**Background**

We publish science kits for children of eight and up, sold through toy and museum shops. We want a solar-powered spinning flower: a kit that a child builds, stands in a drinking glass on the windowsill, and watches turn whenever the sun shines. The show is in the petals. Ten twisted petals turn, each against its neighbours, so the flower seems to fold and open. Shops reorder on how the kit looks running and on how few come back, so a child has to get it right the first time. We expect to sell 50,000 kits a year.

**Goals**

- Sunlight is the only source of energy. The drive is rated 1.5 V and 0.1 W, and should keep turning in half of full sun.
- The petals turn at 15 to 25 rpm in full sun, and never touch each other.
- Holding a petal still by hand in full sun must not damage the drive.
- The flower's face can be tipped up by at least 40 degrees, and stays where it is set.
- The sun can be caught while the flower faces the room, and also from a fixing on the window pane.
- The working drive can be seen.

**Constraints**

- The owner supplies the glass: a heavy-based tumbler 82 mm across and 145 mm high, about 350 g, with a wall of 1.5 to 4.5 mm at the rim. It must not be marked.
- The petals sweep a circle of no more than 220 mm. Total height from the table, glass included, is at most 450 mm.
- The flower weighs no more than 150 g without the glass, and the whole stands on a 10 degree slope.
- A child builds it with no tool beyond small cutters, and no loose glue. Petals and stem come apart again for storage.
- It lives indoors, behind glass, at up to 60 °C.
- EN 71-1 applies.

**Design reasoning**

**Ten petals that must never meet**

The petals set everything else, so I start there. Ten radial axes stand 36° apart. If each petal stays inside a cone of 18° half angle about its own axis, neighbours can't touch in any position. I move the cone's tip 10 mm out from the flower's axis, which leaves 2 × 10 × sin 18° = 6.2 mm between neighbouring skins. The blades end 95 mm out, where the cone's radius is 28 mm, so they sweep a circle of about 198 mm.

The twist decides how a petal is divided. The large blade wraps from about -73° to 164° round its cone, which is 237°, and no mould can open on that in one direction. So a petal is three mouldings: an arm with the root cup, an outer blade on the arm's tongue, and a small blade opposite. Each faces one direction of pull. Webs are a little over 1 mm thick, with rims from 2.8 mm at the root to 1.7 mm at the tip, which also keeps the edges blunt. Neighbours are mirror images, five of each hand.

Now they must turn against each other. A crown wheel that meets all ten petal gears would turn them all the same way. Two crowns, one on each side, would work, but they would have to be joined round a hub that is held from behind. I let neighbouring 16-tooth bevel gears mesh with each other instead, and drive only every second one. Five gears have teeth that start 14 mm from the axis, and the other five start at 19.2 mm. A 50-tooth crown between radii 14.2 and 18.4 mm meets only the long ones.

**From 10,000 rpm to 20**

A 0.1 W coreless motor, 7 mm across, runs at about 10,000 rpm. A worm would save wheels, but it turns the drive through a right angle and wastes much of a very small torque in sliding. I use four spur stages of module 0.5: 36/8, then 44/10 three times, which makes 383. The wheels share two 2 mm steel rods, with the motor below, and all three shafts lie in the upright middle plane. The bud splits there, so the child lays the train into half holes and closes the lid. Clear ABS shows the gears.

If the output rod drove the crown directly, the petals would turn at 10,000 / 383 × 50/16 = 82 rpm. A planetary stage (sun 12, planets 12, fixed ring 36) divides by four and fits inside the hub. The total is 491, which gives 20 rpm.

With half the torque lost on the way, the motor's 0.08 mN m becomes 0.08 × 491 × 0.5 = 20 N mm at the petals. A 4 g petal hanging sideways presses each end of its 7 mm bearing with 0.2 N, which costs about 0.3 N mm of friction, or 3 N mm for ten. That leaves room for tooth friction and unbalance.

At stall the motor gives 0.25 mN m, so with the same losses the output gear sees about 48 N mm, or 4.4 N at its 11 mm pitch radius. On a tooth 2 mm wide that is 4.4 / (2 × 0.5 × 0.25) = 18 MPa, against about 60 MPa for acetal. Spur wheels, sun and planets are acetal because they run dry. The bevels, crown and fixed ring turn slowly or stand still, and are ABS.

The cell is 68 × 43 mm and gives 1.5 V and 200 mA in full sun. The motor draws 60 mA running and 180 mA stalled, so it needs no battery, switch or circuit. Shade stops it.

**Joints that a child sets and leaves**

About 55 g of petals and hub hang 50 mm from the head's pivot, which takes 27 N mm to hold, and the bud adds a little. Plain tight pins would have to grip within a few hundredths of a millimetre, and would relax in the heat. I squeeze O-rings instead: 1.5 mm cord in a 1.2 mm gap at the head, with solid bayonet pins carrying the force. The stem clip and the panel's three joints use O-rings too. The head tips from 12° down to 45° up, between moulded stops.

The cell sits beside and behind the head on an arm with swivel, elbow and hinge. The arm snaps on a rail of the yoke, or on the same rail on a suction-cup mount for the window.

**Standing in somebody else's glass**

A sprung plastic jaw that takes every rim from 1.5 to 4.5 mm would be overstrained at one end or loose at the other. I make the clip stiff and let a 4 mm foam pad be the spring. Two clips share the range, 1.5 to 3 and 3 to 4.5 mm. The stem is four lengths of about 50 mm on barbed connectors. Three are the same piece, and leaving one out suits a shorter glass.

**What the moulds and the child ask**

At 50,000 kits, with up to six copies of a piece in each, injection moulding suits all the plastic. ABS takes snaps and colour, and keeps its shape at 60 °C. The hub is polycarbonate, for the strength of its pegs. Moulding asks for draft, even walls, and catches that a slide or a window can form. The spur wheels and planets have their gates sunk in wells, so no stub rubs. Edge gates are cut flush by the builder. The output rod is cut and flattened on a header and knurled, and the plain rod is cut from straightened wire. Motor, cell, O-rings and suction cup are bought. The foam is die cut.

The motor's two leads leave through the bud's tail and a slot in the yoke, hang in a loop so that the head can tip, and end between the turns of two coil springs on the panel's hinge. The springs are wound from bronze wire and come soldered to the cell's tails.

The output gear and the motor's pinion come pressed on. The child closes the train in the bud, fits the yoke, and locks it with two quarter-turn pins. The planetary stage is built face down in the open: planets, sun, fixed ring, hub. Ten bevel gears click onto the hub's pegs, and the wheel slides onto the bud's keyed nose until it latches. Petals, stem and panel follow. The catches of petals and stem are ramped, so a firm pull opens them. Bud and hub have square catches and are meant to stay shut.

**Against the brief**

- Sunlight only, 1.5 V and 0.1 W: met. Half sun: 100 mA against 60 mA, to be tested.
- Speed: 20 rpm without load, to be tested in sun. At its rated torque the motor slows by 0.08 / 0.25, to 14 rpm, which would be a miss; the petals' whole drag must be worked out, and kept under 15 N mm. Petals clear: met, 6.2 mm between the blades and 4.6 mm between the root cups. Play in the bearings moves each tip 0.15 × 78 / 7.2 = 1.6 mm, which leaves 3 mm.
- Held petal: not shown yet. At stall the output gear's teeth have margin, and with a grip of 5 N at a petal's tip the hub's pegs see 33 MPa of the 50 they bear at 60 °C. Still to be worked out are the notch at the slot's 0.18 mm corners, the ABS teeth under that grip, and the motor's heat, 1.5 × 0.18 = 0.27 W at stall; the whole drive is to be tested with petals held in full sun.
- Tilt: met, 45°. Holding: to be tested with real O-rings.
- Catching the sun: three joints and a window mount, to be tested. The leads are short, so the glass must stand close to the pane; how close is to be worked out, or the leads made longer.
- Visible drive: met, through the clear bud; the yoke ends 1.8 mm behind the first wheel.
- Rims: covered by two clips; the foam's grip is to be tested, and so is that nothing marks the glass.
- Swept circle: met, 198 mm. Height: met, 403 mm at the worst tilt.
- Mass: met by estimate, 120 g.
- Slope: the common centre of mass lies about 93 mm up and 27 mm behind the glass's front edge, which gives 16°, or some 13° with stem and panel both swung fully to the left. Met by estimate.
- Assembly with cutters only, and petals and stem apart again: met by layout, to be tried with children.
- 60 °C: to be tested. EN 71-1: to be tested.

The weakest place is the hub's peg. The stalled motor pushes with only 0.25 × 491 × 0.5 / 28 = 2.2 N at a petal's tip, but a child's grip easily reaches 5 N, and that puts 5 × 81 / 7.2 = 56 N on the peg's end. The slot that frees the finger for the gear's catch starts 4 mm below that end. If it were 1 mm wide, it would leave about 45 MPa in the peg beside it, where ABS yields. So it is 0.6 mm wide and lies further out, where the peg keeps a section modulus of 6.9 mm³: 56 × 4 / 6.9 gives about 33 MPa. The foot is solid and sees 5 × 81 / (π × 5.2³ / 32) = 29 MPa. The hub is polycarbonate, which bears about 50 MPa at 60 °C, where ABS yields near 30. Pegs solid to the end would gain little, and the child would have ten more pieces to fit to keep the gears on. A push of more than about 7.5 N on a tip can still bend a peg, and a fall from the sill can break one; a stouter peg, or a joint that lets go first, is still to be drawn. With the head tipped far up, the elbow can still lift the panel into the petals; a stop there would block useful aims, so the buyer must be asked to choose, and that answer isn't in yet. Forcing the panel against the bud can bend a stem connector, and a light tug takes off the small leaf: before release the connector needs a thicker core, and the leaf a longer taper.

design.py (build123d, millimetres) builds the pieces and their assembly, and ends with product, the parts list, where each made piece names the folder of its shop programs. Its other words: bodies: what moves as one, the first standing still; joins: how the copies of a body hold; joints: a tree, each at 0 in the pose drawn; stops: copies that meet at the end of a range; couples: gears, screws, belts and cables; cables: drawn only; order: each copy with the way it comes from, and how far; show: about six seconds of the product at work; beside: lies by the product; planet: wheels on a carrier; yearly: how many are made in a year; spec: the ratings, loads, sizes and flows of such a product; drives: what moves each axis. Part 1 of 3:

FILE: design.py
"""Solar flower kit: one cell and one motor turn ten twisted petals, neighbours against each other."""
import functools
import math

from build123d import *


# Fits of mouldings on the diameter (SNUG for pins under 4), their draft, and the longest seat that goes without it
TIGHT, SNUG, SLIP, PLAY = 0.08, 0.04, 0.15, 0.2
DRAFT, LEAST_DRAFT, LAND = 1, 0.7, 2.8

# Catches: a barb that stays shut, a ramped nub that a firm pull opens, the play behind a square ledge, and the flat plug that carries two catches
BARB, NUB, LEDGE_PLAY, SLIT, PLUG_W, PLUG_T = 0.35, 0.22, 0.05, 1, 3.2, 1.9

# O-rings are the friction springs of the joints that are set by hand: bore, and the gap that squeezes the cord by 20 to 27 %
O_CORD, SMALL_O, LARGE_O, CLIP_O = 1.5, 4.5, 8, 11
EYE_SQUEEZE, KNUCKLE_GAP, LARGE_GAP, CLIP_GAP = 1.1, 1.2, 1.2, 1.15  # the first is radial, the others axial

# Vase, and the clip on its rim
GLASS_D, GLASS_H, GLASS_WALL, GLASS_FLOOR, GLASS_Y = 82, 145, 2, 14, -31  # a tumbler with a heavy base
CLIP_R, CLIP_WALL, CLIP_JAW, CLIP_W, CLIP_RISE = 9, 1.3, 1.8, 15, 1.5
RIM_THIN, RIM_THICK, SPARE_AT = 2, 3.5, (10, -100, CLIP_W / 2)  # each clip takes rims from 0.5 under to 1 over: 1.5 to 3, and 3 to 4.5
INNER_GAP, OUTER_GAP, BEAD_GAP, FOOT_GAP = 1.3, 2.45, 0.62, 0.07  # legs, bead and foot from the glass, in the clip's middle
KNEE_DOWN, FOOT_DOWN, FOOT_W = 9, 19.8, 6  # depths under the drum's middle
PAD_L, PAD_W, PAD_T, PAD_LEAN = 11, 8, 4, 5  # EVA foam, about 80 kPa when squeezed by a quarter
CLIP_PIN_D, CLIP_PIN_L, CLIP_PIN_Z, CLIP_FACE_Y = 5, 3.4, 133, 9  # pivot between holder and clip
FLANGE_R = 7
CLIP_BAR_L, CLIP_BAR_W, CLIP_BAR_H = 9.6, 3.4, 2.1  # its bayonet
HOLDER_R, HOLDER_WALL, HOLDER_JAW, HOLDER_H, HOLDER_MOUTH, HOLDER_GRIP = 8, 1.6, 1, 16, 5.7, 0.18

# Stem; its heights are measured along it
STEM_TOP, LEAN, SEGMENT, STEM_R, FLARE_R, FOOT_L = 215.5, 5, 51, 3.7, 5.2, 49.2
SOCKET_D, SOCKET_LOW, SOCKET_HIGH, LEDGE_LOW, LEDGE_HIGH, COLLAR_D, COLLAR_H = 4.2, 8.4, 8.7, 6.2, 6.5, 6, 1.2
STEM_WEB, STEM_RIB, STEM_POCKET, STEM_WINDOW, STEM_SLIT, STEM_CATCH = 1.4, 1.3, (3.6, 5), 5, 1.3, 0.25
STEM_CELLS, FOOT_CELLS = [(10.4, 19), (20.4, 29), (30.4, 39.8)], [(3, 9.8), (11.2, 18.6), (20, 27.6), (29, 37.8)]
PEG_D, PEG_Z, PEG_L, PEG_RISE, PEG_GRIP, PEG_TAPER = 3.6, 6.2, 10.8, 10, 3, 2.5

# Leaves, from the mouth of their sockets
LEAF_T, LEAF_SOCKET_D, LEAF_TUBE = 2.8, 6.2, 2.6
LARGE_LEAF = [(1.2, 0), (1.4, -3.6), (3, -7), (7, -10), (12.5, -10.4), (21, -7.4), (27, -4.6), (29, -1), (28, 2.2), (22.6, 6), (15, 10.2), (8.2, 10.7), (3.8, 7.4), (1.5, 3.6)]
LEAF_NUT, LEAF_EYE = (9.6, -1.4), (24.6, -1)
LEAF_HOLES = (LEAF_NUT, 5), (LEAF_EYE, 4.2), ((18.9, 2.2), 1.4)
LEAF_RIM, VEIN_W, VEINS = 1.4, 1.2, [((9.6, -5), (9.3, -10)), ((13, -0.9), (22, -0.7)), ((15.4, -1), (18.4, -7.6)), ((16.2, -0.8), (18.2, 7.6)), ((10.1, 2), (10.9, 10))]
SMALL_LEAF = [(0.6, 0), (1.3, 2.8), (4.6, 3.7), (7.1, 0.4), (9.8, -5.3), (12, -11.6), (12.1, -15.8), (7.3, -16.4), (2.1, -14.6), (-0.8, -11.4), (-0.5, -6)]
SMALL_LATTICE = [[(6.8, -2.4), (8.3, -6), (6.6, -7.6), (5.3, -5)], [(8.7, -7.2), (10.5, -11.9), (7.8, -9.8)], [(7.6, -10.9), (10.6, -14.6), (7, -14.5)],
                 [(4.8, -7.2), (6.4, -11.4), (5, -13.7), (3.8, -10.9)], [(2.9, -4), (3, -7.4), (0.9, -8.3)], [(2.7, -8.6), (2.8, -12.8), (0.9, -10.6)]]

# Yoke and head pivot; seen from the side, forward and up from the pivot
PIVOT_Y, PIVOT_Z, TILT_DOWN, TILT_UP = 8.5, 265.1, 12, 45
BOWL_OUT = [(28, 0), (27.3, 4.2), (25, 9), (20.5, 13.3), (13.5, 16.4), (6.5, 17.5)]
BOWL_IN = [(25.2, 0), (24.6, 3.7), (22.6, 7.7), (18.7, 11.3), (12.6, 14.1), (6.5, 15.1)]
YOKE_SIDE = [(6.4, 0), (4.6, 4.6), (0, 6.4), (-6, 5.5), (-13, 2.8), (-20, 0), (-25, -3.5), (-30, -8.5), (-33, -17), (-24, -30), (-8, -35), (0, -31), (0.6, -21), (2.4, -12), (5.2, -5)]
YOKE_EYE, YOKE_EYE_D, YOKE_BOSS_R = (-16, -7.6), 8, 5.6
HEEL_NOTCH = [(-19, 3), (-31, 0), (-31, -11.2), (-19, -7)]
HEEL_SLOT = [(-21, -10), (-27, -12.8), (-23, -20.8), (-18, -16)]
HEEL_SLOT_W, NECK_R, NECK_WALL, NECK_FLOOR, NECK_L, NECK_NOTCH_W = 4.4, 5.1, 1.5, 3.5, 25, 5.2
NECK_SCOOP = [(-5.2, 5.5), (-3.2, 15), (-3.2, 19.5), (-7, 19.5), (-7, 5.5)]
NECK_NOTCH = [(-3.6, 15.6), (-0.8, 16.4), (-0.8, 19), (-3.6, 19)]
NECK_PEGS, DOWEL_D, DOWEL_L = [(0, 6.8), (-1.2, 12.2)], 2.2, 3
PIN_D, PIN_HEAD_D, PIN_HEAD_H, PIN_SLOT, BAR_L, BAR_W, BAR_H = 4, 7, 2.8, 1.6, 6.6, 3, 2.4
BAR_SEAT, BAR_TRAVEL, BAR_RAMP, BAR_SLOPE = 0.15, 0.4, 0.5, 30  # the bar's detent, what the yoke can give, and the bar's lead-in
STOP_IN, STOP_OUT, STOP_W, LUG_AT = 5.7, 7.9, 3, 225  # tilt stop
STOP_H, STOP_BEVEL = 1.4, 1.1  # its shoulders on the bud are bevelled, to pass the panel's clip

# Bud; along the flower's axis from the plane of the petals: place, top, bottom, half width
HEAD_FORWARD, HEAD_UP, BUD_WALL, BUD_FRONT = 45, 22, 1.4, -20.5
BUD_ROWS = [(-67, -21.3, -28.1, 3.2), (-64, -18.4, -29.1, 5.1), (-59, -14, -30.3, 7.5), (-52, -7, -31, 10.2), (-45, 2, -31.2, 12.5), (-39.5, 9.6, -30.8, 13.7),
            (-34.5, 13.3, -30, 14.1), (-29, 13.4, -28.3, 13.9), (-25.5, 13.4, -24.4, 13.6), (-23, 13.3, -18.8, 13.4), (BUD_FRONT, 13.3, -13.8, 13.3)]
BUD_PAD_IN, BUD_PAD_OUT, BUD_PAD_R = 11, 13, 5.8
NECK_WINDOW, NECK_WINDOW_W, TAIL_UP = (-29.2, -25.8), 9, -24.7
DIMPLE_AT, DIMPLE_D, DIMPLE_FROM = (-22.8, 14.9), 5, 3.2
NOSE_D, NOSE_FLAT, NOSE_END, RIB_T = 8, 3.2, -8.5, 1.2
NOSE_SLOT = 2.6  # stays clear of rod and latch when dish and hub squeeze the nose
LATCH_W, LATCH_IN, LATCH_OUT, LATCH_LEDGE = 2, 2.2, 3.7, -10.7  # the latch in the nose, which keeps the hub on
BUD_CATCHES, BUD_CATCH_L = [(-47.8, -8), (-55, -16.4)], 5.2

# Motor and spur train
MODULE, BACKLASH, SHIFT = 0.5, 0.1, 0.25
MOTOR_TEETH, FIRST_TEETH, WHEEL_TEETH, PINION_TEETH = 8, 36, 44, 10
ROD_D, ROD_DROP = 2, MODULE * (WHEEL_TEETH + PINION_TEETH) / 2
ROD_BORE = ROD_D + SLIP
MOTOR_DROP = ROD_DROP + MODULE * (FIRST_TEETH + MOTOR_TEETH) / 2
MOTOR_D, MOTOR_L, MOTOR_CAP, MOTOR_SHAFT_D, MOTOR_SHAFT_L, MOTOR_FRONT = 7, 15, 1.5, 1, 5, -40
GEAR_FIRST, GEAR_STEP, WHEEL_T, WHEEL_WEB, GEAR_L, PINION_L = -36.8, 3, 2, 1.5, 5.8, 3.6
THRUST_R, BACK_SLOPE = 2, 3  # a loose wheel bears on its hub, and its back falls away so that the teeth clear the bud's drafted ribs
GATE_SINK, WHEEL_WELL_D, WHEEL_WELL_AT = 0.6, 2, 4.4  # a well in each wheel's back keeps the stub of its gate off the running faces
OUTPUT_ROD, PLAIN_ROD = (-40, 3.8), (-43, -23)
KNURL, FLATS_FROM, FLATS_AF, ROD_ROOM = (-27.4, -22.4), -0.4, 1.3, 0.6  # knurl under the output gear, flats for the sun, and room at both ends

# Dish, hub and planetary stage
DISH_OUT = [(12.4, BUD_FRONT), (13.3, -17.8), (15.6, -14.8), (19, -12.1), (22.5, -10.3)]
DISH_IN = [(21.2, -9.1), (18.3, -10.9), (14.6, -13.9), (12.1, -17.2), (11.4, -19.1)]
SLEEVE_R, SLEEVE_END = 5.5, -15.5
HUB_R, HUB_H, HUB_BACK, HUB_FLOOR, RING_R = 13.4, 4, -6.5, (-4, -2.5), 11
RING_WALL, RING_FACE, LIP_R, LIP_T, LEG_W, HOOK_ARM_W, ARM_T = 1.2, 2.9, 7.6, 1, 4, 3.6, 1.1  # the inner ring's lip and legs, and the outer ring's hooks
SUN_TEETH, PLANET_TEETH, PLANETS, PLANET_PIN_D, PLANET_PHASE = 12, 12, 3, 2.5, 40
SUN_END, SUN_JOURNAL_D, SUN_JOURNAL_END = 4.6, 3.6, 7.6
PLANET_BACK, PLANET_WELL_D = 0.2, 4.1  # the well in a planet's back keeps the stub of its gate off the inner ring's lip
RING_TEETH, ORBIT = SUN_TEETH + 2 * PLANET_TEETH, MODULE * (SUN_TEETH + PLANET_TEETH) / 2
CROWN_TEETH, CROWN_IN, CROWN_OUT, CROWN_BACK, CROWN_FACE, CROWN_BOSS = 50, 14.2, 18.4, 5.3, 8.2, 11
STAMENS, STAMEN_R, STAMEN_AT, STAMEN_RISE, STAMEN_L, PLUG_L = 6, 12.1, 4, 11, 11.8, 2
LOOPS, LOOP_R, LOOP_AT, LOOP_Z, LOOP_RISE, LOOP_T = 3, 8.5, 16, 13, 16, 2.4
LOOP = [(-2.6, 0), (-1, 3), (5.5, 7), (11.5, 8.4), (17.5, 5.8), (22.4, 2.4), (24.3, 0)]
LOOP_WINDOW = [(4, 0), (6, 3), (11.2, 5), (16, 2.8), (18.8, 0)]
CAP_R, CAP_H = 5.5, 5.4

# Petals; heights are measured along a petal's axis from the flower's, places on its cone as (degrees, height)
PETALS, RING_TURN, BEVEL_TEETH = 10, -16, 16
CONE, CONE_APEX = 180 / PETALS, 10
BEVEL_START, SHORT_START, BEVEL_TIP, BEVEL_END, COLLAR_R, CUP_START, CUP_TOP = 14, 19.2, 22.5, 24.6, 6.5, 27.5, 32.6
JOURNAL_D, JOURNAL_END, SEAT_D, KEY_W, KEY_H = 5.2, 21.2, 6.4, 1.6, 2
PEG_FINGER_X, PEG_SLIT, PEG_FINGER_ROOT = 1.6, 0.6, 17.2  # a narrow slot, far out, leaves the peg its strength
NUB_W, NUB_LOW, NUB_HIGH = 2, 23, 24.3
SPIGOT_L, FINGER_L, FINGER_X, FOOT_T = 3.4, 4.7, -2.1, 1.1
TANG_T, TANG_W, TANG_LEDGE, TANG_TIP = 2, 3.8, 26, 24.8
ARM_FACING, BLADE_FACING = 10, 100
ARM_WEB, BLADE_WEB, SMALL_T, RIM_ROOT, RIM_TIP = 1.35, 1.15, 1.25, 2.9, 1.7
ARM_LEAD = [(-72, 29), (-73, 34), (-69, 39), (-58, 45), (-40, 51.5), (-20, 58.2), (0, 64.7), (16, 70), (40, 78.5)]
ARM_TRAIL = [(60, 55), (36, 48.5), (21, 43.7), (11, 38.8), (16, 35.3), (32, 33.2), (42, 29.5)]
ARM_POCKET = [(38, 74.5), (16, 66.9), (0, 61.5), (-20, 55), (-38, 48.6), (-50, 42.5), (-42, 37.5), (-20, 38), (-2, 42), (16, 46.2), (34, 51.2), (58, 57.8)]
BLADE = [(0, 64.7), (16, 70), (40, 78.5), (60, 85.5), (80, 91.2), (100, 94.4), (120, 95.3), (140, 95.1), (155, 94), (164, 91), (160, 86.8), (140, 80), (120, 73.5), (100, 67), (80, 61), (60, 55), (36, 48.5), (18, 42.7)]
BLADE_POCKET = [(0, 61.5), (16, 66.9), (40, 75.4), (60, 82.7), (80, 88.7), (100, 92.2), (120, 93.2), (138, 92.9), (146, 90.5), (138, 83), (120, 76.6), (100, 70), (80, 64), (58, 57.8), (34, 51.2), (16, 46.2)]
WINDOWS = [[(51.5, 71), (54, 76), (62, 78.8), (74, 77.6), (84, 74), (88, 70.6), (78, 66.3), (65, 63.6), (55, 65.4)],
           [(80.5, 84.5), (85, 88), (100, 91), (120, 92), (133, 91.6), (138, 89.3), (130, 84.6), (116, 80), (100, 78.8), (86, 80.5)]]
SMALL_BLADE = [(146, 29), (148, 33.5), (155, 38.5), (170, 44.6), (190, 52), (220, 62), (245, 70.5), (257, 73), (266, 70.5), (269, 65), (263, 59), (245, 53), (222, 45.5), (208.5, 39.5), (213, 35.6), (230, 33.3), (242, 29.5)]
JOINT_ENDS = (36, 48.5), (16, 70)
TONGUE_Z, TONGUE_W, TONGUE_T, TONGUE_IN, TONGUE_END, BOX_WALL = 59.6, 6.2, 1.3, 3.8, 7.5, 1.1

# Panel arm; the clip sits on a rail of the yoke, and the post leans back and is turned with it
POST_AT, POST_LEAN, POST_TURN, PANEL_TILT = (-15.5, -14.3, 7.5), 16, 38, 2
RAIL_W, RAIL_TOP, RAIL_ENDS, RAIL_FOOT, JAW_T, JAW_DOWN = 4.2, -5.85, (3.2, -9.6), -9.55, 1.3, -10.9
RAIL_EDGE, RAIL_WEB, JAW_GRIP, JAW_BARB, PIP_D, PIP_H = 0.6, 3.2, 0.1, 0.25, 2, 1.2
PIVOT_D, EYE_R, EYE_H, EYE_GAP, SWIVEL_L, LINK_L, LINK_T, LINK_R, LINK_NOSE, TRUNNION_END = 5, 4.5, 3.4, 0.1, 9.1, 9.4, 4.4, 5.4, 6.2, 4.2
POST_SEAT, POST_SLIT, DISC_T, LINK_BOSS = -4.45, 1.8, 2.2, 1.7
RECESS_L, LEAD_IN = 2, (0.45, 1.2)  # the rings' room in the eyes, and their ramps on the knuckles
SWIVEL_RANGE, SWIVEL_LUG_AT, SWIVEL_LUG_R, SWIVEL_LUG_W = (-40, 85), 124, 5.9, 2  # the lug meets the yoke's cheek before the panel reaches the petals

# Panel; from the hinge's axis, which lies in the top of the holder's plate
CELL_L, CELL_W, CELL_T, CELL_GAP = 68, 43, 2.5, 8
PLATE_T, KNUCKLE_R, KNUCKLES = 1.6, 4.7, ((2.4, 6.2), (12.8, 17))
COIL_D, COIL_WIRE, COIL_TURNS, COIL_PITCH, COIL_START = 5.6, 0.5, 14, 0.58, 5.4
HOLDER_EDGE = [(-3.6, 17, 0), (-3.6, 24, 3.5), (-22.5, 24, 0), (-33, 29, 20), (-42.5, 31.4, 7), (-51, 25.6, 8), (-59, 24, 0), (-79, 23.6, 6), (-81.6, 12.4, 0), (-78.5, 12.2, 0), (-86, 7.4, 10), (-89.6, 0, 4)]
HOOK_XS, HOOK_Y, HOOK_W, HOOK_T, HOOK_LIP, SLIT_W = (-23.5, -57.7), 10, 3.4, 1.3, 1.4, 1.2
SIDE_SLOT, TIP_SLOT, SLOT_W = (-51, -30), 5.5, 2.2
BLOCK_T, BLOCK_PLUG_L, BLOCK_PLUGS = 2.4, 5, [(-6.2, y) for y in (-14.4, -5.2, 5.2, 14.4)]
CLEAT_XS, CLEAT_Y, LEAD_D = (-24, -20, -16), -16, 1.2
TAIL_D, TAIL_Y = 0.5, 9.5  # the cell's tails run under the hinge block to the springs

# Window mount, to which the panel's arm clips in place of the yoke
SUCKER_D, SUCKER_H, SUCKER_NECK, SUCKER_HEAD, MOUNT_T, MOUNT_HOLE, MOUNT_RAIL_X, MOUNT_AT = 30, 5.9, 5, 7.6, 1.6, 4.3, -13, (-30, -100)


def sin(degrees):
    return math.sin(math.radians(degrees))


def cos(degrees):
    return math.cos(math.radians(degrees))


def tan(degrees):
    return math.tan(math.radians(degrees))


def polar(r, degrees):
    return r * cos(degrees), r * sin(degrees)


def rect(x0, x1, y0, y1, corner=0):
    return [(x0, y0, corner), (x1, y0, corner), (x1, y1, corner), (x0, y1, corner)]


def both_sides(half):
    """An outline that is symmetric about X, from its upper half."""
    return [*half, *((x, -y, *r) for x, y, *r in half[::-1] if y)]


def outline(points, inset=0.0, smooth=False):
    """A sketch through (x, y) or (x, y, corner radius), drawn in by inset."""
    ring = [Vector(p[0], p[1]) for p in points]
    hand = math.copysign(1, sum(a.cross(b).Z for a, b in zip(ring, ring[1:] + ring[:1])))
    moved = []
    for a, b, c in zip(ring[-1:] + ring, ring, ring[1:] + ring[:1]):
        u, v = (Vector(0, 0, hand).cross(w).normalized() for w in (b - a, c - b))
        moved.append(b + (u + v) * (inset / (1 + u.dot(v))))
    if smooth:
        return Face(Wire([Edge.make_spline(moved, periodic=True)]))
    corners = []
    for a, b, c, p in zip(moved[-1:] + moved, moved, moved[1:] + moved[:1], points):
        u, v, r = (a - b).normalized(), (c - b).normalized(), p[2] if len(p) > 2 else 0
        half = u.get_angle(v) / 2
        corners.append((b + u * (r / tan(half)), b + (u + v).normalized() * (r / sin(half) - r), b + v * (r / tan(half))) if r else (b,))
    edges = []
    for here, after in zip(corners, corners[1:] + corners[:1]):
        edges += [Edge.make_three_point_arc(*here)] if len(here) > 1 else []
        edges.append(Edge.make_line(here[-1], after[0]))
    return Face(Wire(edges))


def pad(points, z0, z1, on=Plane.XY, draft=0, smooth=False, mode=Mode.ADD):
    """Extrudes an outline from z0 to z1; with draft it narrows toward z1."""
    start = on.offset(z0) * outline(points, 0, smooth)
    if draft:
        loft([start, on.offset(z1) * outline(points, abs(z1 - z0) * tan(draft), smooth)], ruled=True, mode=mode)
    else:
        extrude(start, z1 - z0, dir=on.z_dir, mode=mode)


def lathe(profile, on=Plane.XY):
    """A solid of revolution about the plane's normal, from (radius, height) points; a list among them is a smooth curve."""
    runs = [[(r, 0, z) for r, z in (p if isinstance(p, list) else [p])] for p in profile]
    edges = []
    for run, after in zip(runs, runs[1:] + runs[:1]):
        edges += [Edge.make_spline(run)] if len(run) > 1 else []
        edges.append(Edge.make_line(run[-1], after[0]))
    return on * Solid.revolve(Face(Wire(edges)), 360, Axis.Z)


def turn(profile, on=Plane.XY, mode=Mode.ADD):
    add(lathe(profile, on), mode=mode)


def peg(d, z0, z1, on=Plane.XY, lead=0.0, draft=0, mode=Mode.ADD):
    """A round pin or hole from z0 to z1, with draft and a lead-in toward z1."""
    r, way = d / 2 - abs(z1 - z0) * tan(draft), math.copysign(lead, z1 - z0)
    turn([(0, z0), (d / 2, z0), *([(r, z1 - way)] if lead else []), (r - lead, z1), (0, z1)], on, mode)


def at(x, y, on=Plane.XY):
    return Plane(on.from_local_coords((x, y, 0)), on.x_dir, on.z_dir)


def aimed(origin, way):
    return Plane(origin, z_dir=way)


def half_space(plane, size=300):
    """All that lies on the side to which the plane's normal points."""
    return Solid.make_box(size, size, size, at(-size / 2, -size / 2, plane))


# Catches

def barb(r, ledge, tip, on=Plane.XY, catch=BARB, ramp=0.0):
    """The end of a round pin's prong, moved out along X by catch, so that it bends no further than that; one with a ramp can be pulled out again."""
    way = math.copysign(1, tip - ledge)
    rows = [*([(0, ledge)] if ramp else []), (catch, ledge + way * ramp), (catch, ledge + way * (ramp + 0.2)), (-0.15, tip)]
    with BuildPart() as head:
        add(Solid.make_loft([Wire.make_circle(r, at(x, 0, on.offset(z))) for x, z in rows], ruled=True))
        pad(rect(0.3, 2 * r, -0.55 * r, 0.55 * r), ledge, tip, on, mode=Mode.INTERSECT)
    add(head.part)


def slot(x0, x1, root, end, reach, on=Plane.XY):
    """Frees a prong from root on; its corners are round, where the prong bends most."""
    side, r = Plane(on.origin, on.x_dir, -on.y_dir), 0.3 * (x1 - x0)
    pad([(x0, root, r), (x1, root, r), (x1, end), (x0, end)], -reach, reach, side, mode=Mode.SUBTRACT)


def barbs(r, root, ledge, tip, slit, on=Plane.XY, catch=BARB, ramp=0.0):
    """Splits a round pin from root on, and ends each prong in a barb."""
    for side in (1, -1):
        barb(r, ledge, tip, Plane(on.origin, on.x_dir * side, on.z_dir), catch, ramp)
    slot(-slit / 2, slit / 2, root, 2 * tip - ledge, r + 0.1, on)


def bayonet_bar(length, width, face, back, on=Plane.XY):
    """A cross bar along X that bears with its face; the ramps on its long edges draw the joint tight as it is turned."""
    way, half = math.copysign(1, back - face), width / 2
    edge = [(half - BAR_RAMP / tan(BAR_SLOPE), face), (half, face + way * BAR_RAMP), (half, back)]
    with BuildPart() as bar:
        pad([*edge, *((-y, z) for y, z in edge[::-1])], -length, length, Plane(on.origin, on.y_dir, on.x_dir))
        pad(rect(-length / 2, length / 2, -half - 0.01, half + 0.01, 0.3 * width), face, back, on, mode=Mode.INTERSECT)
    add(bar.part)


def keyhole(d, length, width, z0, z1, on=Plane.XY):
    """The hole for a pin with such a bar; it opens toward z1."""
    with BuildPart(mode=Mode.PRIVATE) as hole:
        peg(d, z0, z1, on)
        pad(rect(-length / 2 - SLIP, length / 2 + SLIP, -(width + PLAY) / 2, (width + PLAY) / 2, 0.3 * width), z0, z1, on, -LEAST_DRAFT)
    return hole.part


def fork(start, root, ledge, tip, on=Plane.XY, width=PLUG_W + SNUG, thick=PLUG_T + SNUG, slit=SLIT, catch=NUB, draft=0, square=False):
    """A flat plug, which cannot turn in its hole: two prongs from root on, each with a catch beyond ledge.
    A ramp behind the catch draws the joint tight, and lets a firm pull take it apart; a square catch stays shut."""
    way, half, side = math.copysign(1, tip - ledge), width / 2, Plane(on.origin, on.x_dir, -on.y_dir)
    slope = abs(ledge - start) * tan(draft)
    low, high = (ledge + way * LEDGE_PLAY,) * 2 if square else (ledge, ledge + way * catch)
    edge = [(half + slope, start), (half, low), (half + catch, high), (half + catch, high + way * 0.1), (half - 0.1, tip)]
    with BuildPart() as plug:
        pad([*edge, *((-x, z) for x, z in edge[::-1])], -thick, thick, side)
        pad(rect(-width, width, -thick / 2 - slope, thick / 2 + slope), start, tip, on, draft, mode=Mode.INTERSECT)
    add(plug.part)
    pad(rect(-slit / 2, slit / 2, root, tip + way), -thick - 0.3, thick + 0.3, side, mode=Mode.SUBTRACT)


def fork_hole(start, ledge, end, on=Plane.XY, draft=0):
    """A hole right through, which is wider beyond its ledge."""
    for z, half in ((start, PLUG_W / 2), (end, PLUG_W / 2 + BARB + 0.05)):
        pad(rect(-half, half, -PLUG_T / 2, PLUG_T / 2), ledge, z, on, -draft, mode=Mode.SUBTRACT)


def crosswise(x, y):
    return at(x, y, Plane.XY).rotated((0, 0, 90))


def o_ring(bore):
    with BuildPart() as ring:
        Torus((bore + O_CORD) / 2, O_CORD / 2)
    return ring.part


def make_small_friction_ring():
    return o_ring(SMALL_O)


def make_large_friction_ring():
    return o_ring(LARGE_O)


def make_clip_friction_ring():
    return o_ring(CLIP_O)


# Gear teeth

def flank(teeth, shift, addendum, dedendum, thinning):
    """One involute flank from root to tip, as (radius, degrees from the tooth's middle), for module 1."""
    pitch, base = teeth / 2, teeth / 2 * cos(20)
    involute = lambda r: math.tan(a := math.acos(base / r)) - a
    half = (math.pi / 2 + 2 * shift * tan(20) - thinning) / teeth + involute(pitch)
    root, tip = pitch + shift - dedendum, pitch + shift + addendum
    low = max(base, root)
    return [(root, math.degrees(half))] * (root < base - 0.05) + [(r, math.degrees(half - involute(r))) for r in (low, (low + tip) / 2, tip)]


def toothed(teeth, side, phase):
    """The outline of a wheel from one flank; phase 0 puts a tooth on X, 0.5 a gap."""
    edges, step = [], 360 / teeth
    for k in range(teeth):
        middle = (k + phase) * step
        up, down = ([polar(r, middle + way * a) for r, a in side] for way in (-1, 1))
        edges += [Edge.make_line(*up[:2])] if len(side) > 3 else []
        edges += [Edge.make_three_point_arc(*up[-3:]), Edge.make_line(up[-1], down[-1]), Edge.make_three_point_arc(*down[:-4:-1])]
        edges += [Edge.make_line(down[1], down[0])] if len(side) > 3 else []
        edges.append(Edge.make_line(down[0], polar(side[0][0], middle + step - side[0][1])))
    return Face(Wire(edges))


def spur(teeth, z, shift=0.0, phase=0.0, addendum=1.1, dedendum=1.35, thinning=BACKLASH / 2):
    return Pos(0, 0, z) * toothed(teeth, [(r * MODULE, a) for r, a in flank(teeth, shift, addendum, dedendum, thinning / MODULE)], phase)


def bevel(z, phase):
    """The section of a petal's bevel gear at height z; the pitch cones of all ten meet on the flower's axis."""
    virtual, reach = BEVEL_TEETH / cos(CONE), BEVEL_TEETH / 2 / sin(CONE)
    side = [(z * tan(CONE + math.degrees(math.atan((r - virtual / 2) / reach))), a / cos(CONE)) for r, a in flank(virtual, 0, 0.9, 1.25, 0.13)]
    side[0] = side[0][0], side[0][1] + 0.5  # a wider root, for draft
    return Pos(0, 0, z) * toothed(BEVEL_TEETH, side, phase)


# Frames: the stem leans, the head faces level, and the panel's arm stands on the yoke

STEM = Pos(0, 0, STEM_TOP) * Rot(-LEAN, 0, 0) * Pos(0, 0, -STEM_TOP)
DRUM = Pos(0, GLASS_Y + (GLASS_D - GLASS_WALL) / 2, GLASS_H + CLIP_RISE)
CLIP = STEM * Pos(0, CLIP_FACE_Y, CLIP_PIN_Z)
YOKE = Plane((0, PIVOT_Y, PIVOT_Z), x_dir=(0, 1, 0), z_dir=(1, 0, 0)).location
BUD = YOKE * Pos(HEAD_FORWARD, HEAD_UP, 0)
FLOWER = Plane(BUD.position, x_dir=(0, 0, 1), z_dir=(0, 1, 0)).location
HUB = FLOWER * Rot(0, 0, RING_TURN)
POST = Pos(YOKE.position + Vector(POST_AT)) * Rot(POST_LEAN, 0, 0) * Rot(0, 0, POST_TURN)
ELBOW = POST * Pos(-SWIVEL_L, (DISC_T + LINK_T) / 2 + EYE_GAP, 0)
PANEL = ELBOW * Pos(-LINK_L, 0, 0) * Rot(0, PANEL_TILT, 0)
ALONG_Y = Plane((0, 0, 0), x_dir=(1, 0, 0), z_dir=(0, 1, 0))
DRUM_IN_CLIP = Plane(CLIP.inverse() * DRUM * Plane.YZ.location)
RIM_IN_CLIP = at(-RIM_THIN / 2, 0, DRUM_IN_CLIP)
LEAF_PEG = Plane(DRUM_IN_CLIP.location * Rot(0, 0, 22) * Rot(0, 90, 0))
NECK_IN_YOKE = Plane(YOKE.inverse() * STEM * Pos(0, 0, STEM_TOP))
POST_IN_YOKE = Plane(YOKE.inverse() * POST)
SWIVEL_LUG = Plane.XY.rotated((0, 0, SWIVEL_LUG_AT))
SPARE = Pos(SPARE_AT) * Rot(0, 90, 0)
MOUNT = Pos(*MOUNT_AT, SUCKER_H)
POST_IN_MOUNT = Plane((MOUNT_RAIL_X + RAIL_TOP, 0, MOUNT_T + SLIP - RAIL_ENDS[1]), x_dir=(0, -1, 0), z_dir=(-1, 0, 0))


def side_peg(side):
    return aimed((0, 0, PEG_Z), (side * cos(PEG_RISE), 0, sin(PEG_RISE)))


def leaf_place(on, out, toward):
    """A leaf pushed on a peg, and turned on it to face as nearly as it can the way toward."""
    return Plane(on.offset(out).origin, x_dir=on.z_dir, z_dir=toward - on.z_dir * toward.dot(on.z_dir)).location


def foam_place(rim):
    """On the clip's outer leg, which leans away from the glass to lead the rim in."""
    return RIM_IN_CLIP.location * Pos(rim + OUTER_GAP, -KNEE_DOWN) * Rot(0, 0, PAD_LEAN) * Pos(0, -PAD_W / 2 - 0.1) * Rot(0, -90, 0)


def petal_place(k):
    """Z along petal k, Y the way the flower faces; odd petals are left-handed and have the long gears."""
    return Pos(BUD.position) * Rot(0, RING_TURN + (k - 1) * 2 * CONE, 0)


# Vase and clip

def make_glass():
    r = GLASS_D / 2
    with BuildPart() as glass:
        turn([(0, 0), (r, 0), (r, GLASS_H), (r - GLASS_WALL, GLASS_H), (r - GLASS_WALL, GLASS_FLOOR), (0, GLASS_FLOOR)])
        fillet(glass.edges().group_by(Axis.Z)[-1], 0.9)
        fillet(glass.edges().group_by(Axis.Z)[0], 2)
    return glass.part


def leaf_peg(mouth, behind, on):
    """A locking taper: the leaf is pushed on until it is tight, wherever the sizes fall."""
    peg(PEG_D + SNUG + 2 * behind * tan(PEG_TAPER), mouth - behind, mouth + PEG_GRIP, on, lead=0.3, draft=PEG_TAPER)


def clip_keyhole():
    return keyhole(CLIP_PIN_D, CLIP_BAR_L, CLIP_BAR_W, CLIP_PIN_L + 0.05, 0, Plane((0, 0, 0), x_dir=(0, 0, 1), z_dir=(0, 1, 0)))


def vase_clip(rim):
    """A drum round a hairpin, which straddles the rim; a web between them keeps the legs from spreading. The inner leg bears on the glass with the two ends of a bead
    and with a foot, and takes the holder's bayonet. Between them the outer leg presses with a thick foam pad: that is the spring, and takes up the difference between rims."""
    drum, edge, inside = at(rim / 2, 0, RIM_IN_CLIP), CLIP_W / 2 * tan(LEAST_DRAFT), CLIP_R - CLIP_WALL
    inner, outer, roof, toe = -INNER_GAP, rim + OUTER_GAP, CLIP_JAW - CLIP_RISE, KNEE_DOWN + PAD_W + 0.6
    flare = (toe - KNEE_DOWN) * tan(PAD_LEAN)
    hairpin = [(inner, -KNEE_DOWN), (inner, -6.6), (-BEAD_GAP, -4.4), (-BEAD_GAP, -3.6), (inner, -2.9), (inner, -CLIP_RISE, 1.2), (outer, -CLIP_RISE, 1.2), (outer, -KNEE_DOWN),
               (outer + CLIP_JAW, -KNEE_DOWN), (outer + CLIP_JAW, roof, 3), (inner - CLIP_JAW, roof, 3), (inner - CLIP_JAW, -KNEE_DOWN)]
    leg = [(outer + 0.1, -6), (outer + 0.02, -KNEE_DOWN), (outer + flare, -toe, 0.4), (outer + flare + CLIP_JAW, -toe, 0.4), (outer + CLIP_JAW + 0.5, -KNEE_DOWN), (outer + CLIP_JAW + 0.5, -6)]
    foot = [(-4.4, -FOOT_DOWN), (-FOOT_GAP, -FOOT_DOWN), (-FOOT_GAP, -FOOT_DOWN - 0.8), (-3.8, -FOOT_DOWN - 4), (-4.4, -FOOT_DOWN - 4)]
    spigot, plate = CLIP_O / 2 - 0.05, CLIP_GAP + 0.1
    with BuildPart() as clip:
        for end in (CLIP_W / 2, -CLIP_W / 2):
            pad([(plate, -9.8, 0.6), (CLIP_PIN_L, -9.8), (CLIP_PIN_L, 7.6), (plate, 7.6)], 0, end, Plane.YZ, LEAST_DRAFT)
        with BuildSketch(Plane.XZ) as corners:
            Rectangle(2 * CLIP_W, CLIP_W, align=(Align.CENTER, Align.MAX))
            Circle(CLIP_W / 2 + 0.05, mode=Mode.SUBTRACT)
            Rectangle(FOOT_W, 2 * CLIP_W, mode=Mode.SUBTRACT)
        extrude(corners.sketch, CLIP_R, both=True, mode=Mode.SUBTRACT)
        with BuildPart():
            turn([(inside, 0), (inside + edge, CLIP_W / 2), (CLIP_R - edge, CLIP_W / 2), (CLIP_R, 0), (CLIP_R - edge, -CLIP_W / 2), (inside + edge, -CLIP_W / 2)], drum)
            peg(2 * CLIP_R - CLIP_WALL, -CLIP_WALL / 2, CLIP_WALL / 2, drum)
            pad(rect(inner - 0.4, outer + 0.4, -2 * CLIP_R, 0.4 - CLIP_RISE, 1.2), -CLIP_W, CLIP_W, RIM_IN_CLIP, mode=Mode.SUBTRACT)
        for way in (0.5, -0.5):
            for profile, width in ((hairpin, CLIP_W), (leg, PAD_L), (foot, FOOT_W)):
                pad(profile, 0, way * width, RIM_IN_CLIP, LEAST_DRAFT)
        turn([(0, EYE_GAP), (spigot - 0.1, EYE_GAP), (spigot, CLIP_GAP), (FLANGE_R - 0.25, CLIP_GAP), (FLANGE_R - 0.25, plate + 0.5), (0, plate + 0.5)], ALONG_Y)
        add(clip_keyhole(), mode=Mode.SUBTRACT)
        leaf_peg(CLIP_R + 2.4, 3, Plane(drum.origin, LEAF_PEG.x_dir, LEAF_PEG.z_dir))
        pad([polar(CLIP_R - 0.5, 24), polar(CLIP_R + 2.1, 24), polar(CLIP_R + 2.3, 36), polar(CLIP_R - 0.5, 62)], -0.6, 0.6, drum)
    return clip.part


def make_vase_clip():
    return vase_clip(RIM_THIN)


def make_wide_vase_clip():
    return vase_clip(RIM_THICK)  # the spare for thick rims


def make_foam_pad():
    with BuildPart() as foam:
        pad(rect(-PAD_L / 2, PAD_L / 2, -PAD_W / 2, PAD_W / 2, 1), 0, PAD_T)
    return foam.part


def make_stem_holder():
    """A double-walled C: the outer wall is the spring, and the jaws that hang inside it are drawn into the stem over their whole height.
    Its solid pin goes through the keyhole of either clip, lying on its side; a quarter turn upright squeezes the friction ring."""
    h, slope, pin, face = HOLDER_H / 2, HOLDER_H / 2 * tan(DRAFT), CLIP_PIN_D - SLIP, CLIP_FACE_Y + CLIP_PIN_L - 0.02
    grip, inner, outer, mouth = STEM_R - HOLDER_GRIP, STEM_R + HOLDER_JAW, HOLDER_R - HOLDER_WALL, HOLDER_MOUTH / 2
    middle, width = (inner + outer) / 2, outer - inner
    with BuildPart() as holder:
        turn([(0, h), (HOLDER_R - slope, h), (HOLDER_R, 0), (HOLDER_R - slope, -h), (0, -h)])
        turn([(0, 6.5), (3.2, 6.5), (3.4, 7.4), (FLANGE_R, CLIP_FACE_Y - 1.1), (FLANGE_R, CLIP_FACE_Y - 0.02), (0, CLIP_FACE_Y + 0.08)], ALONG_Y)
        for end in (h, -h):
            for side in (1, -1):
                pad([(side * 3.4, -5.4), (side * 3.9, -8.4), (side * 5.5, -8, 0.5), (side * 5.2, -5.4)], 0, end, draft=LEAST_DRAFT)
        for end in (h, -h):
            peg(2 * grip, 0, end, at(0, HOLDER_GRIP), draft=-LEAST_DRAFT, mode=Mode.SUBTRACT)
            pad([(-mouth, 0), (-mouth, -3.6), (-4.6, -9), (4.6, -9), (mouth, -3.6), (mouth, 0)], 0, end, draft=-LEAST_DRAFT, mode=Mode.SUBTRACT)
            for side in (1, -1):
                crescent = [polar(middle + r * width / 2, a) for r, a in ((0.3, -42), (1, -26), (1, 3), (1, 32), (1, 60), (0, 74), (-1, 60), (-1, 32), (-1, 3), (-0.8, -26))]
                pad([(side * x, y) for x, y in crescent], 0, end, draft=-DRAFT, smooth=True, mode=Mode.SUBTRACT)
                pad(rect(2, middle, -0.6, 0.6), 0, end, Plane.XY.rotated((0, 0, 90 - 40 * side)), -LEAST_DRAFT, mode=Mode.SUBTRACT)
        peg(pin, HOLDER_R, face + CLIP_BAR_H - 0.1, ALONG_Y, lead=0.3)
        bayonet_bar(CLIP_BAR_L, CLIP_BAR_W, face, face + CLIP_BAR_H, ALONG_Y)
    return holder.part


# Stem and leaves

def catch_window(z0, z1):
    """Opens a socket to the back, and leaves a ledge on each side for the barbs."""
    pad(rect(-STEM_WINDOW / 2, STEM_WINDOW / 2, z0, z1), -1.4, 6, Plane.XZ, -LEAST_DRAFT, mode=Mode.SUBTRACT)


def stem_plug(on=Plane.XY):
    """A collar and two prongs, which snap into the top of a length of stem."""
    r = (SOCKET_D + TIGHT) / 2
    turn([(0, -LEDGE_HIGH), (r, -LEDGE_HIGH), (r, -COLLAR_H), (COLLAR_D / 2, -COLLAR_H), (COLLAR_D / 2, 0), (r, 0), (r, 0.4), (0, 0.4)], on)
    barbs(r, 0.05 - COLLAR_H, -LEDGE_HIGH, 0.3 - SOCKET_HIGH, STEM_SLIT, on, STEM_CATCH, ramp=STEM_CATCH)


def stem_length(profile, top, cells):
    """What all lengths of the stem share: the body, its cored cells, and the socket at the top."""
    turn([*profile, (STEM_R, top - 10), [(STEM_R + 0.05, top - 9), (4.2, top - 5.5), (FLARE_R, top - 1.8)], (FLARE_R, top - 0.3), (FLARE_R - 0.3, top), (0, top)])
    for z0, z1 in cells:
        for way, side in ((1, 1), (1, -1), (-1, 1), (-1, -1)):
            floor, mouth = (rect(side * STEM_RIB / 2, side * width / 2, z0, z1) for width in STEM_POCKET)
            loft([Plane.XZ.offset(way * STEM_WEB / 2) * outline(floor), Plane.XZ.offset(way * 6) * outline(mouth, -0.08)], ruled=True, mode=Mode.SUBTRACT)
    peg(SOCKET_D, top, top - SOCKET_HIGH, mode=Mode.SUBTRACT)
    peg(COLLAR_D + PLAY, top, top - COLLAR_H, mode=Mode.SUBTRACT)
    catch_window(top - SOCKET_HIGH, top - LEDGE_HIGH)
    pad(rect(-3.6, 3.6, top - 4.8, top - 2), 3.2, 6, Plane.XZ, mode=Mode.SUBTRACT)


def make_stem_segment():
    with BuildPart() as segment:
        stem_length([(0, 0), (FLARE_R - 0.3, 0), (FLARE_R, 0.3), [(FLARE_R, 1.8), (4.2, 5.5), (STEM_R + 0.05, 9)], (STEM_R, 10)], SEGMENT, STEM_CELLS)
        for side in (1, -1):
            turn([(0, 2), (2.2, 2), (2.1, 5), (1.55, 6), (1.75, 7.1), (0, 7.1)], side_peg(side))
            leaf_peg(PEG_L - PEG_GRIP, 0.8, side_peg(side))
            for way in (1, -1):
                peg(1.4, way * 0.8, way * 3, at(side * 5.6 * cos(PEG_RISE), PEG_Z + 5.6 * sin(PEG_RISE), Plane.XZ), draft=-3, mode=Mode.SUBTRACT)
        peg(SOCKET_D, 0, SOCKET_LOW, mode=Mode.SUBTRACT)
        catch_window(LEDGE_LOW, SOCKET_LOW)
    return segment.part


def make_stem_foot():
    ball = [(FLARE_R * sin(a), FLARE_R * (1 - cos(a))) for a in (10, 30, 50, 70, 90, 110)]
    with BuildPart() as foot:
        stem_length([(0, 0), [*ball, (4.2, 10), (STEM_R + 0.05, 14)], (STEM_R, 15)], FOOT_L, FOOT_CELLS)
    return foot.part

def make_stem_connector():
    with BuildPart() as connector:
        stem_plug()
        peg(SOCKET_D + TIGHT, 0, LEDGE_LOW)
        barbs((SOCKET_D + TIGHT) / 2, 0.5, LEDGE_LOW, SOCKET_LOW - 0.3, STEM_SLIT, catch=STEM_CATCH, ramp=STEM_CATCH)
    return connector.part


def leaf_bore(outside=1, on=Plane.YZ):
    depth = PEG_GRIP + 0.9
    return lathe([(0, -outside), (PEG_D / 2, -outside), (PEG_D / 2, 0), (PEG_D / 2 - depth * tan(PEG_TAPER), depth), (0, depth)], on)


def leaf_socket():
    r = LEAF_SOCKET_D / 2
    turn([(0, 0), (r, 0), (r, PEG_GRIP + 0.6), (1.2, PEG_GRIP + 2.6), (0, PEG_GRIP + 2.6)], Plane.YZ)
    add(leaf_bore(), mode=Mode.SUBTRACT)


def make_large_leaf():
    """Also the kit's tool: its hexagon and eye push gears home, and its tip presses the leads into their cleats."""
    top = LEAF_T / 2
    with BuildPart() as leaf:
        pad(LARGE_LEAF, -top, top, smooth=True)
        with BuildSketch() as cells:
            add(outline(LARGE_LEAF, LEAF_RIM, smooth=True))
            for a, b in VEINS:
                add(Face(Edge.make_line(a, b).offset_2d(VEIN_W / 2)), mode=Mode.SUBTRACT)
            with Locations(LEAF_EYE):
                Circle(3.6, mode=Mode.SUBTRACT)
        extrude(cells.sketch, top, dir=(0, 0, 1), mode=Mode.SUBTRACT)
        pad([(*polar(4.7, a), 0.6) for a in range(0, 360, 60)], 0, top + 1.2, at(*LEAF_NUT))
        peg(6.4, 0, -top - LEAF_TUBE, at(*LEAF_EYE), draft=DRAFT)
        turn([(0, 0), (1.35, 0), (1.35, 4), (1, 4.4), (0, 4.4)], aimed((28, -0.8, 0), (1, 0, 0)))
        leaf_socket()
        for place, d in LEAF_HOLES:
            peg(d, top + 1.4, -top - 3, at(*place), draft=LEAST_DRAFT, mode=Mode.SUBTRACT)
    return leaf.part


def make_small_leaf():
    top = LEAF_T / 2
    with BuildPart() as leaf:
        pad(SMALL_LEAF, -top, top, smooth=True)
        extrude(Pos(0, 0, top) * outline(SMALL_LEAF, LEAF_RIM, smooth=True), 1.2, dir=(0, 0, -1), mode=Mode.SUBTRACT)
        leaf_socket()
        for window in SMALL_LATTICE:
            pad([(x, y, 0.9 if len(window) > 3 else 0.3) for x, y in window], -top, top, mode=Mode.SUBTRACT)
    return leaf.part


# Yoke

def bowl(profile, grow=0.0):
    curve = [(r + grow * r / profile[0][0], z + grow * z / profile[-1][1]) for r, z in profile]
    return lathe([(0, -1), [(curve[0][0] + 0.05, -1), *curve], (0, curve[-1][1])])


def on_neck(across, height):
    return tuple(NECK_IN_YOKE.from_local_coords((0, across, height)))[:2]


def neck_room():
    r = NECK_R - NECK_WALL
    with BuildPart() as room:
        turn([(0, NECK_FLOOR), (0.6, NECK_FLOOR), (r, NECK_FLOOR + 0.2), (r, 20), (0.6, 20.2), (0, 20.2)], NECK_IN_YOKE)
        pad([on_neck(y + NECK_WALL, z + (z > 15)) for y, z in NECK_SCOOP], -1, 6, draft=-DRAFT, mode=Mode.SUBTRACT)
    return room.part


def neck_dowels():
    return [at(*on_neck(*place)) for place in NECK_PEGS]


@functools.cache
def yoke_half():
    """Half a bowl about the pivot, in which the bud's tail swings, on half a hollow neck with one prong of its plug."""
    cheek, seat, spigot = BOWL_IN[-1][1] + 0.3, BUD_PAD_OUT + LARGE_GAP, LARGE_O / 2 - 0.05
    with BuildPart() as half:
        add(bowl(BOWL_OUT))
        pad(YOKE_SIDE, -2, 20, draft=DRAFT, smooth=True, mode=Mode.INTERSECT)
        turn([(0, -0.05), (NECK_R - 0.2, 0.04), (NECK_R, 0.25), (NECK_R, NECK_L), (0, NECK_L)], NECK_IN_YOKE)
        stem_plug(NECK_IN_YOKE)
        split(bisect_by=Plane.XY)
        add(bowl(BOWL_IN), mode=Mode.SUBTRACT)
        add(neck_room(), mode=Mode.SUBTRACT)
        turn([(0, BUD_PAD_OUT + BAR_TRAVEL), (spigot, BUD_PAD_OUT + BAR_TRAVEL), (spigot, seat), (YOKE_BOSS_R, seat), (YOKE_BOSS_R, cheek), (0, cheek)])
        for r, z in ((STOP_IN, BUD_PAD_OUT + BAR_TRAVEL), (spigot, seat)):
            pad(rect(r, STOP_OUT, -STOP_W / 2, STOP_W / 2), cheek, z, Plane.XY.rotated((0, 0, LUG_AT)))
        add(keyhole(PIN_D, BAR_L, BAR_W, BUD_PAD_OUT, 20), mode=Mode.SUBTRACT)
        peg(PIN_D + 0.3, BUD_PAD_OUT + LAND, 20, draft=-DRAFT, mode=Mode.SUBTRACT)
        peg(YOKE_EYE_D, 8, 20, at(*YOKE_EYE), draft=-DRAFT, mode=Mode.SUBTRACT)
        chamfer(half.edges(Select.LAST).filter_by(GeomType.BSPLINE).sort_by(Axis.Z)[-1], 0.6)
        for opening in (HEEL_NOTCH, HEEL_SLOT):
            pad(opening, 0, HEEL_SLOT_W / 2, mode=Mode.SUBTRACT)
        pad([on_neck(*corner) for corner in NECK_SCOOP], 0, 6, draft=-DRAFT, mode=Mode.SUBTRACT)
        pad([on_neck(*corner) for corner in NECK_NOTCH], 0, NECK_NOTCH_W / 2, mode=Mode.SUBTRACT)
        for place in neck_dowels():
            peg(DOWEL_D + 1.8, 0, NECK_R - 1.35, place, draft=-DRAFT)
    return half.part


def make_right_yoke():
    with BuildPart() as yoke:
        add(yoke_half())
        for place in neck_dowels():
            peg(DOWEL_D, 0, DOWEL_L + 0.1, place, mode=Mode.SUBTRACT)
    return yoke.part


def beside_rail(top, bottom, past, ends=RAIL_ENDS):
    """Seen from the side, the stretch of the yoke's arm between two heights under the post."""
    corners = ((ends[0] + past, top), (ends[1] - past, top), (ends[1] - past, bottom), (ends[0] + past, bottom))
    return [tuple(POST_IN_YOKE.from_local_coords((0, y, z)))[:2] for y, z in corners]


def pip_notch():
    """Across the yoke's rail, for the pip of the panel's clip."""
    with BuildPart(mode=Mode.PRIVATE) as notch:
        pad(beside_rail(RAIL_TOP + 1, RAIL_TOP - PIP_H - PLAY, PIP_D / 2 / cos(POST_TURN), (0, 0)), -11, -24, draft=-LEAST_DRAFT)
    return notch.part


def rail_head(on, reach):
    """The rail that the panel's clip grips, seen from the post; its flanks spread from there as the clip's draft does, so that the jaws press all along."""
    half = RAIL_W / 2
    edge = [(half - RAIL_EDGE - 0.5, RAIL_TOP + 0.5), (half, RAIL_TOP - RAIL_EDGE), (half, JAW_DOWN - 2)]
    with BuildPart(mode=Mode.PRIVATE) as head:
        for end in (reach, -reach):
            pad([*edge, *((-x, z) for x, z in edge[::-1])], 0, end, Plane(on.origin, on.x_dir, -on.y_dir), -LEAST_DRAFT)
    return head.part


def rail_room(side):
    """The room for a jaw of the clip and its barb, on the inner (1) or outer (-1) side of the yoke's rail; it opens that way."""
    start, end = (POST_AT[0] + way * side * 11 for way in (-1, 1))
    with BuildPart(mode=Mode.PRIVATE) as room:
        pad(beside_rail(RAIL_TOP + 1, JAW_DOWN - 0.2, 2.7), start, end, draft=-LEAST_DRAFT)
        pad(rect(-side * 30, side * RAIL_WEB / 2, -30, 30), -30, 30, POST_IN_YOKE, mode=Mode.SUBTRACT)
        with BuildPart(mode=Mode.SUBTRACT):
            add(rail_head(POST_IN_YOKE, 24))
            split(bisect_by=POST_IN_YOKE.offset(RAIL_FOOT))
    return room.part


def make_left_yoke():
    """Its arm is flattened to a rail, with a groove on each side for the barbs of the panel's clip, and a notch for its pip."""
    with BuildPart() as yoke:
        add(yoke_half().mirror(Plane.XY))
        pad(beside_rail(RAIL_TOP + 0.4, JAW_DOWN - 0.1, 0), -5, -24, draft=LEAST_DRAFT)
        pad(beside_rail(RAIL_TOP + 6, RAIL_TOP + 0.1, 2.7), -5, -24, draft=-LEAST_DRAFT, mode=Mode.SUBTRACT)
        add([rail_room(1), rail_room(-1), pip_notch()], mode=Mode.SUBTRACT)
        for place in neck_dowels():
            peg(DOWEL_D + SNUG, -1, DOWEL_L, place, lead=0.3)
    return yoke.part


def make_pivot_pin():
    """Goes through the keyholes of yoke and bud; a quarter turn squeezes the friction ring, and the bar drops into its seat."""
    seat, r, shank, ledge = BOWL_OUT[-1][1], PIN_HEAD_D / 2, (PIN_D - SLIP) / 2, BUD_PAD_IN + BAR_SEAT
    with BuildPart() as pin:
        turn([(0, ledge - BAR_H), (shank - 0.3, ledge - BAR_H), (shank, ledge - BAR_H + 0.4), (shank, seat), (r, seat + 0.04), (r, seat + PIN_HEAD_H - 0.8),
              (r - 0.7, seat + PIN_HEAD_H - 0.05), (0, seat + PIN_HEAD_H)])
        bayonet_bar(BAR_L, BAR_W, ledge, ledge - BAR_H)
        for way in (4, -4):
            pad(rect(-PIN_SLOT / 2, PIN_SLOT / 2, seat + 1.1, seat + 5), 0, way, Plane.XZ, -DRAFT, mode=Mode.SUBTRACT)
    return pin.part


# Bud

def bud_section(x, top, bottom, half, skirt):
    """Half an oval: round at top and bottom, and straight between."""
    r = min(half, (top - bottom) / 2)
    bend, straight, points = math.pi / 2 * r, top - bottom - 2 * r, []
    for k in range(15):
        run = (2 * bend + straight) * k / 14
        flat = min(max(run - bend, 0), straight)
        angle = (run - flat) / r
        points.append(Vector(x, top - r - flat + r * math.cos(angle), half * math.sin(angle) * (k < 14)))
    arch = Edge.make_spline(points, [(0, -tan(2 * DRAFT), 1), (0, -tan(2 * DRAFT), -1)], parameters=list(range(len(points))))
    corners = [points[-1], *(p - Vector(0, 0, skirt) for p in (points[-1], points[0]) if skirt), points[0]]
    return Wire([arch, *(Edge.make_line(a, b) for a, b in zip(corners, corners[1:]))])


@functools.cache
def bud_body(wall=0.0):
    """The right half of the bud's skin, or of the room that lies wall inside it."""
    rows = []
    for before, row, after in zip(BUD_ROWS[:1] + BUD_ROWS, BUD_ROWS, BUD_ROWS[1:] + BUD_ROWS[-1:]):
        top, bottom, half = (wall * math.hypot(1, (after[i] - before[i]) / (after[0] - before[0])) for i in (1, 2, 3))
        rows.append((row[0], row[1] - top, row[2] + bottom, row[3] - half))
    with BuildPart() as body:
        add(Solid.make_loft([bud_section(*row, skirt=1 if wall else 0) for row in rows]))
        split(bisect_by=aimed((BUD_FRONT - wall - 0.01, 0, 0), (-1, 0, -tan(LEAST_DRAFT))))
        split(bisect_by=aimed((BUD_ROWS[0][0] + wall + 0.01, 0, 0), (1, 0, -tan(DRAFT))))
    return body.part


def along_bud(up):
    return Plane((0, up, 0), x_dir=(0, 1, 0), z_dir=(1, 0, 0))


def bud_openings():
    """Bore of the nose, the slot that pinches the leads, and the window in the neck."""
    with BuildPart() as openings:
        peg(ROD_BORE, BUD_FRONT - 3, NOSE_END, along_bud(0))
        pad(rect(BUD_ROWS[0][0], BUD_ROWS[0][0] + 3, TAIL_UP - LEAD_D / 2 + 0.05, TAIL_UP + LEAD_D / 2 - 0.05), -1, LEAD_D + 0.15)
        pad(rect(*NECK_WINDOW, 9, 15), -1, NECK_WINDOW_W / 2, draft=DRAFT)
    return openings.part


@functools.cache
def bud_half():
    second = GEAR_FIRST + GEAR_STEP
    ribs = [(second - 0.2 - RIB_T, 0, 2.6), (OUTPUT_ROD[0] - ROD_ROOM - RIB_T, 0, 2.2), (GEAR_FIRST - 0.2 - RIB_T, -ROD_DROP, 2.6), (PLAIN_ROD[0] - 0.2 - RIB_T, -ROD_DROP, 2.2),
            (second + GEAR_STEP + GEAR_L + 0.2, -ROD_DROP, 2.6), (MOTOR_FRONT - RIB_T, -MOTOR_DROP - 1, 6), (MOTOR_FRONT + 0.1, -MOTOR_DROP - 1, 6), (MOTOR_FRONT - 12.5, -MOTOR_DROP - 1, 6),
            (MOTOR_FRONT - MOTOR_L - MOTOR_CAP - 0.1 - RIB_T, -MOTOR_DROP - 4.6, 2.2)]
    pivot, seat = at(-HEAD_FORWARD, -HEAD_UP), BAR_W / 2 - (BAR_RAMP - BAR_SEAT) / tan(BAR_SLOPE) + 0.05
    with BuildPart() as frame:  # bearing walls, end stops, the motor's cradle and the catches' bosses
        for x, y, reach in ribs:
            pad(rect(x, x + RIB_T, y - reach, y + reach), 0, 15, draft=-LEAST_DRAFT)
        pad(rect(MOTOR_FRONT - 0.5, MOTOR_FRONT + 0.5, -MOTOR_DROP - 7, -MOTOR_DROP + 5), 0, 15)
        for place in BUD_CATCHES:
            pad(rect(-3.1, 3.1, -2, 2, 1), 0, 15, at(*place), -LEAST_DRAFT)
        peg(2 * BUD_PAD_R - 2, BUD_PAD_IN, 15, pivot)
        peg(2 * STOP_OUT + 2, BUD_PAD_OUT - 1.3, 15, pivot)
        add(bud_body(BUD_WALL / 2), mode=Mode.INTERSECT)
    with BuildPart() as half:
        add(bud_body())
        turn([(0, 5), (BUD_PAD_R + 0.3, 5), (BUD_PAD_R, BUD_PAD_OUT), (0, BUD_PAD_OUT)], pivot)
        peg(2 * STOP_OUT + 1, BUD_PAD_OUT, 16, pivot, mode=Mode.SUBTRACT)
        for angle, side in ((LUG_AT + TILT_DOWN, 1), (LUG_AT - TILT_UP, -1)):  # shoulders that meet the yoke's lug
            near, far = side * STOP_W / 2, side * STOP_W * 1.3
            pad([(STOP_IN, near), (STOP_OUT - 0.3, near), (STOP_OUT - 1.2, far), (STOP_IN - 0.9, far)], BUD_PAD_OUT + STOP_H, 5, pivot.rotated((0, 0, angle)), -LEAST_DRAFT)
            pad(rect(3, STOP_OUT - 1.5, near, far), BUD_PAD_OUT, 5, pivot.rotated((0, 0, angle)), -LEAST_DRAFT)
        top = BUD_PAD_OUT + STOP_H
        turn([(STOP_OUT - STOP_BEVEL, top), (STOP_OUT, top), (STOP_OUT, top - STOP_BEVEL * tan(POST_TURN))], pivot, Mode.SUBTRACT)
        add(bud_body(BUD_WALL), mode=Mode.SUBTRACT)
        add(frame.part)
        add(bud_openings(), mode=Mode.SUBTRACT)
        peg(DIMPLE_D, DIMPLE_FROM, 8, at(*DIMPLE_AT), draft=-DRAFT, mode=Mode.SUBTRACT)
        peg(ROD_BORE, OUTPUT_ROD[0] - 0.1, BUD_FRONT, along_bud(0), mode=Mode.SUBTRACT)
        peg(ROD_D, PLAIN_ROD[0] - 0.1, PLAIN_ROD[1] + 0.1, along_bud(-ROD_DROP), mode=Mode.SUBTRACT)
        peg(MOTOR_D - TIGHT / 2, MOTOR_FRONT - MOTOR_L, MOTOR_FRONT, along_bud(-MOTOR_DROP), mode=Mode.SUBTRACT)
        peg(3, MOTOR_FRONT, MOTOR_FRONT + 2, along_bud(-MOTOR_DROP), mode=Mode.SUBTRACT)
        add(keyhole(PIN_D, BAR_L, BAR_W, BUD_PAD_IN - 1, BUD_PAD_OUT + 1, pivot), mode=Mode.SUBTRACT)
        peg(BAR_L + 0.8, BUD_PAD_IN - 4, BUD_PAD_IN, pivot, mode=Mode.SUBTRACT)
        pad(rect(-seat, seat, -BAR_L / 2 - 0.1, BAR_L / 2 + 0.1), BUD_PAD_IN, BUD_PAD_IN + BAR_SEAT, pivot, mode=Mode.SUBTRACT)
    return half.part


def make_right_bud():
    """Its latch lies in the slot of the nose, and clicks into the hub."""
    root, tip, top = BUD_FRONT - 1, NOSE_END - 0.4, NOSE_D / 2 + BARB
    latch = [(root, LATCH_IN), (tip, LATCH_IN), (tip, LATCH_OUT - 0.1), (LATCH_LEDGE + 0.3, top), (LATCH_LEDGE, top), (LATCH_LEDGE, LATCH_OUT), (root, LATCH_OUT)]
    with BuildPart() as bud:
        add(bud_half())
        pad(latch, -LATCH_W / 2, LATCH_W / 2, Plane.XZ)
        for place in BUD_CATCHES:
            fork(0, 0, -BUD_CATCH_L, -BUD_CATCH_L - 1.2, at(*place), catch=BARB - 0.03, draft=LEAST_DRAFT, square=True)
    return bud.part
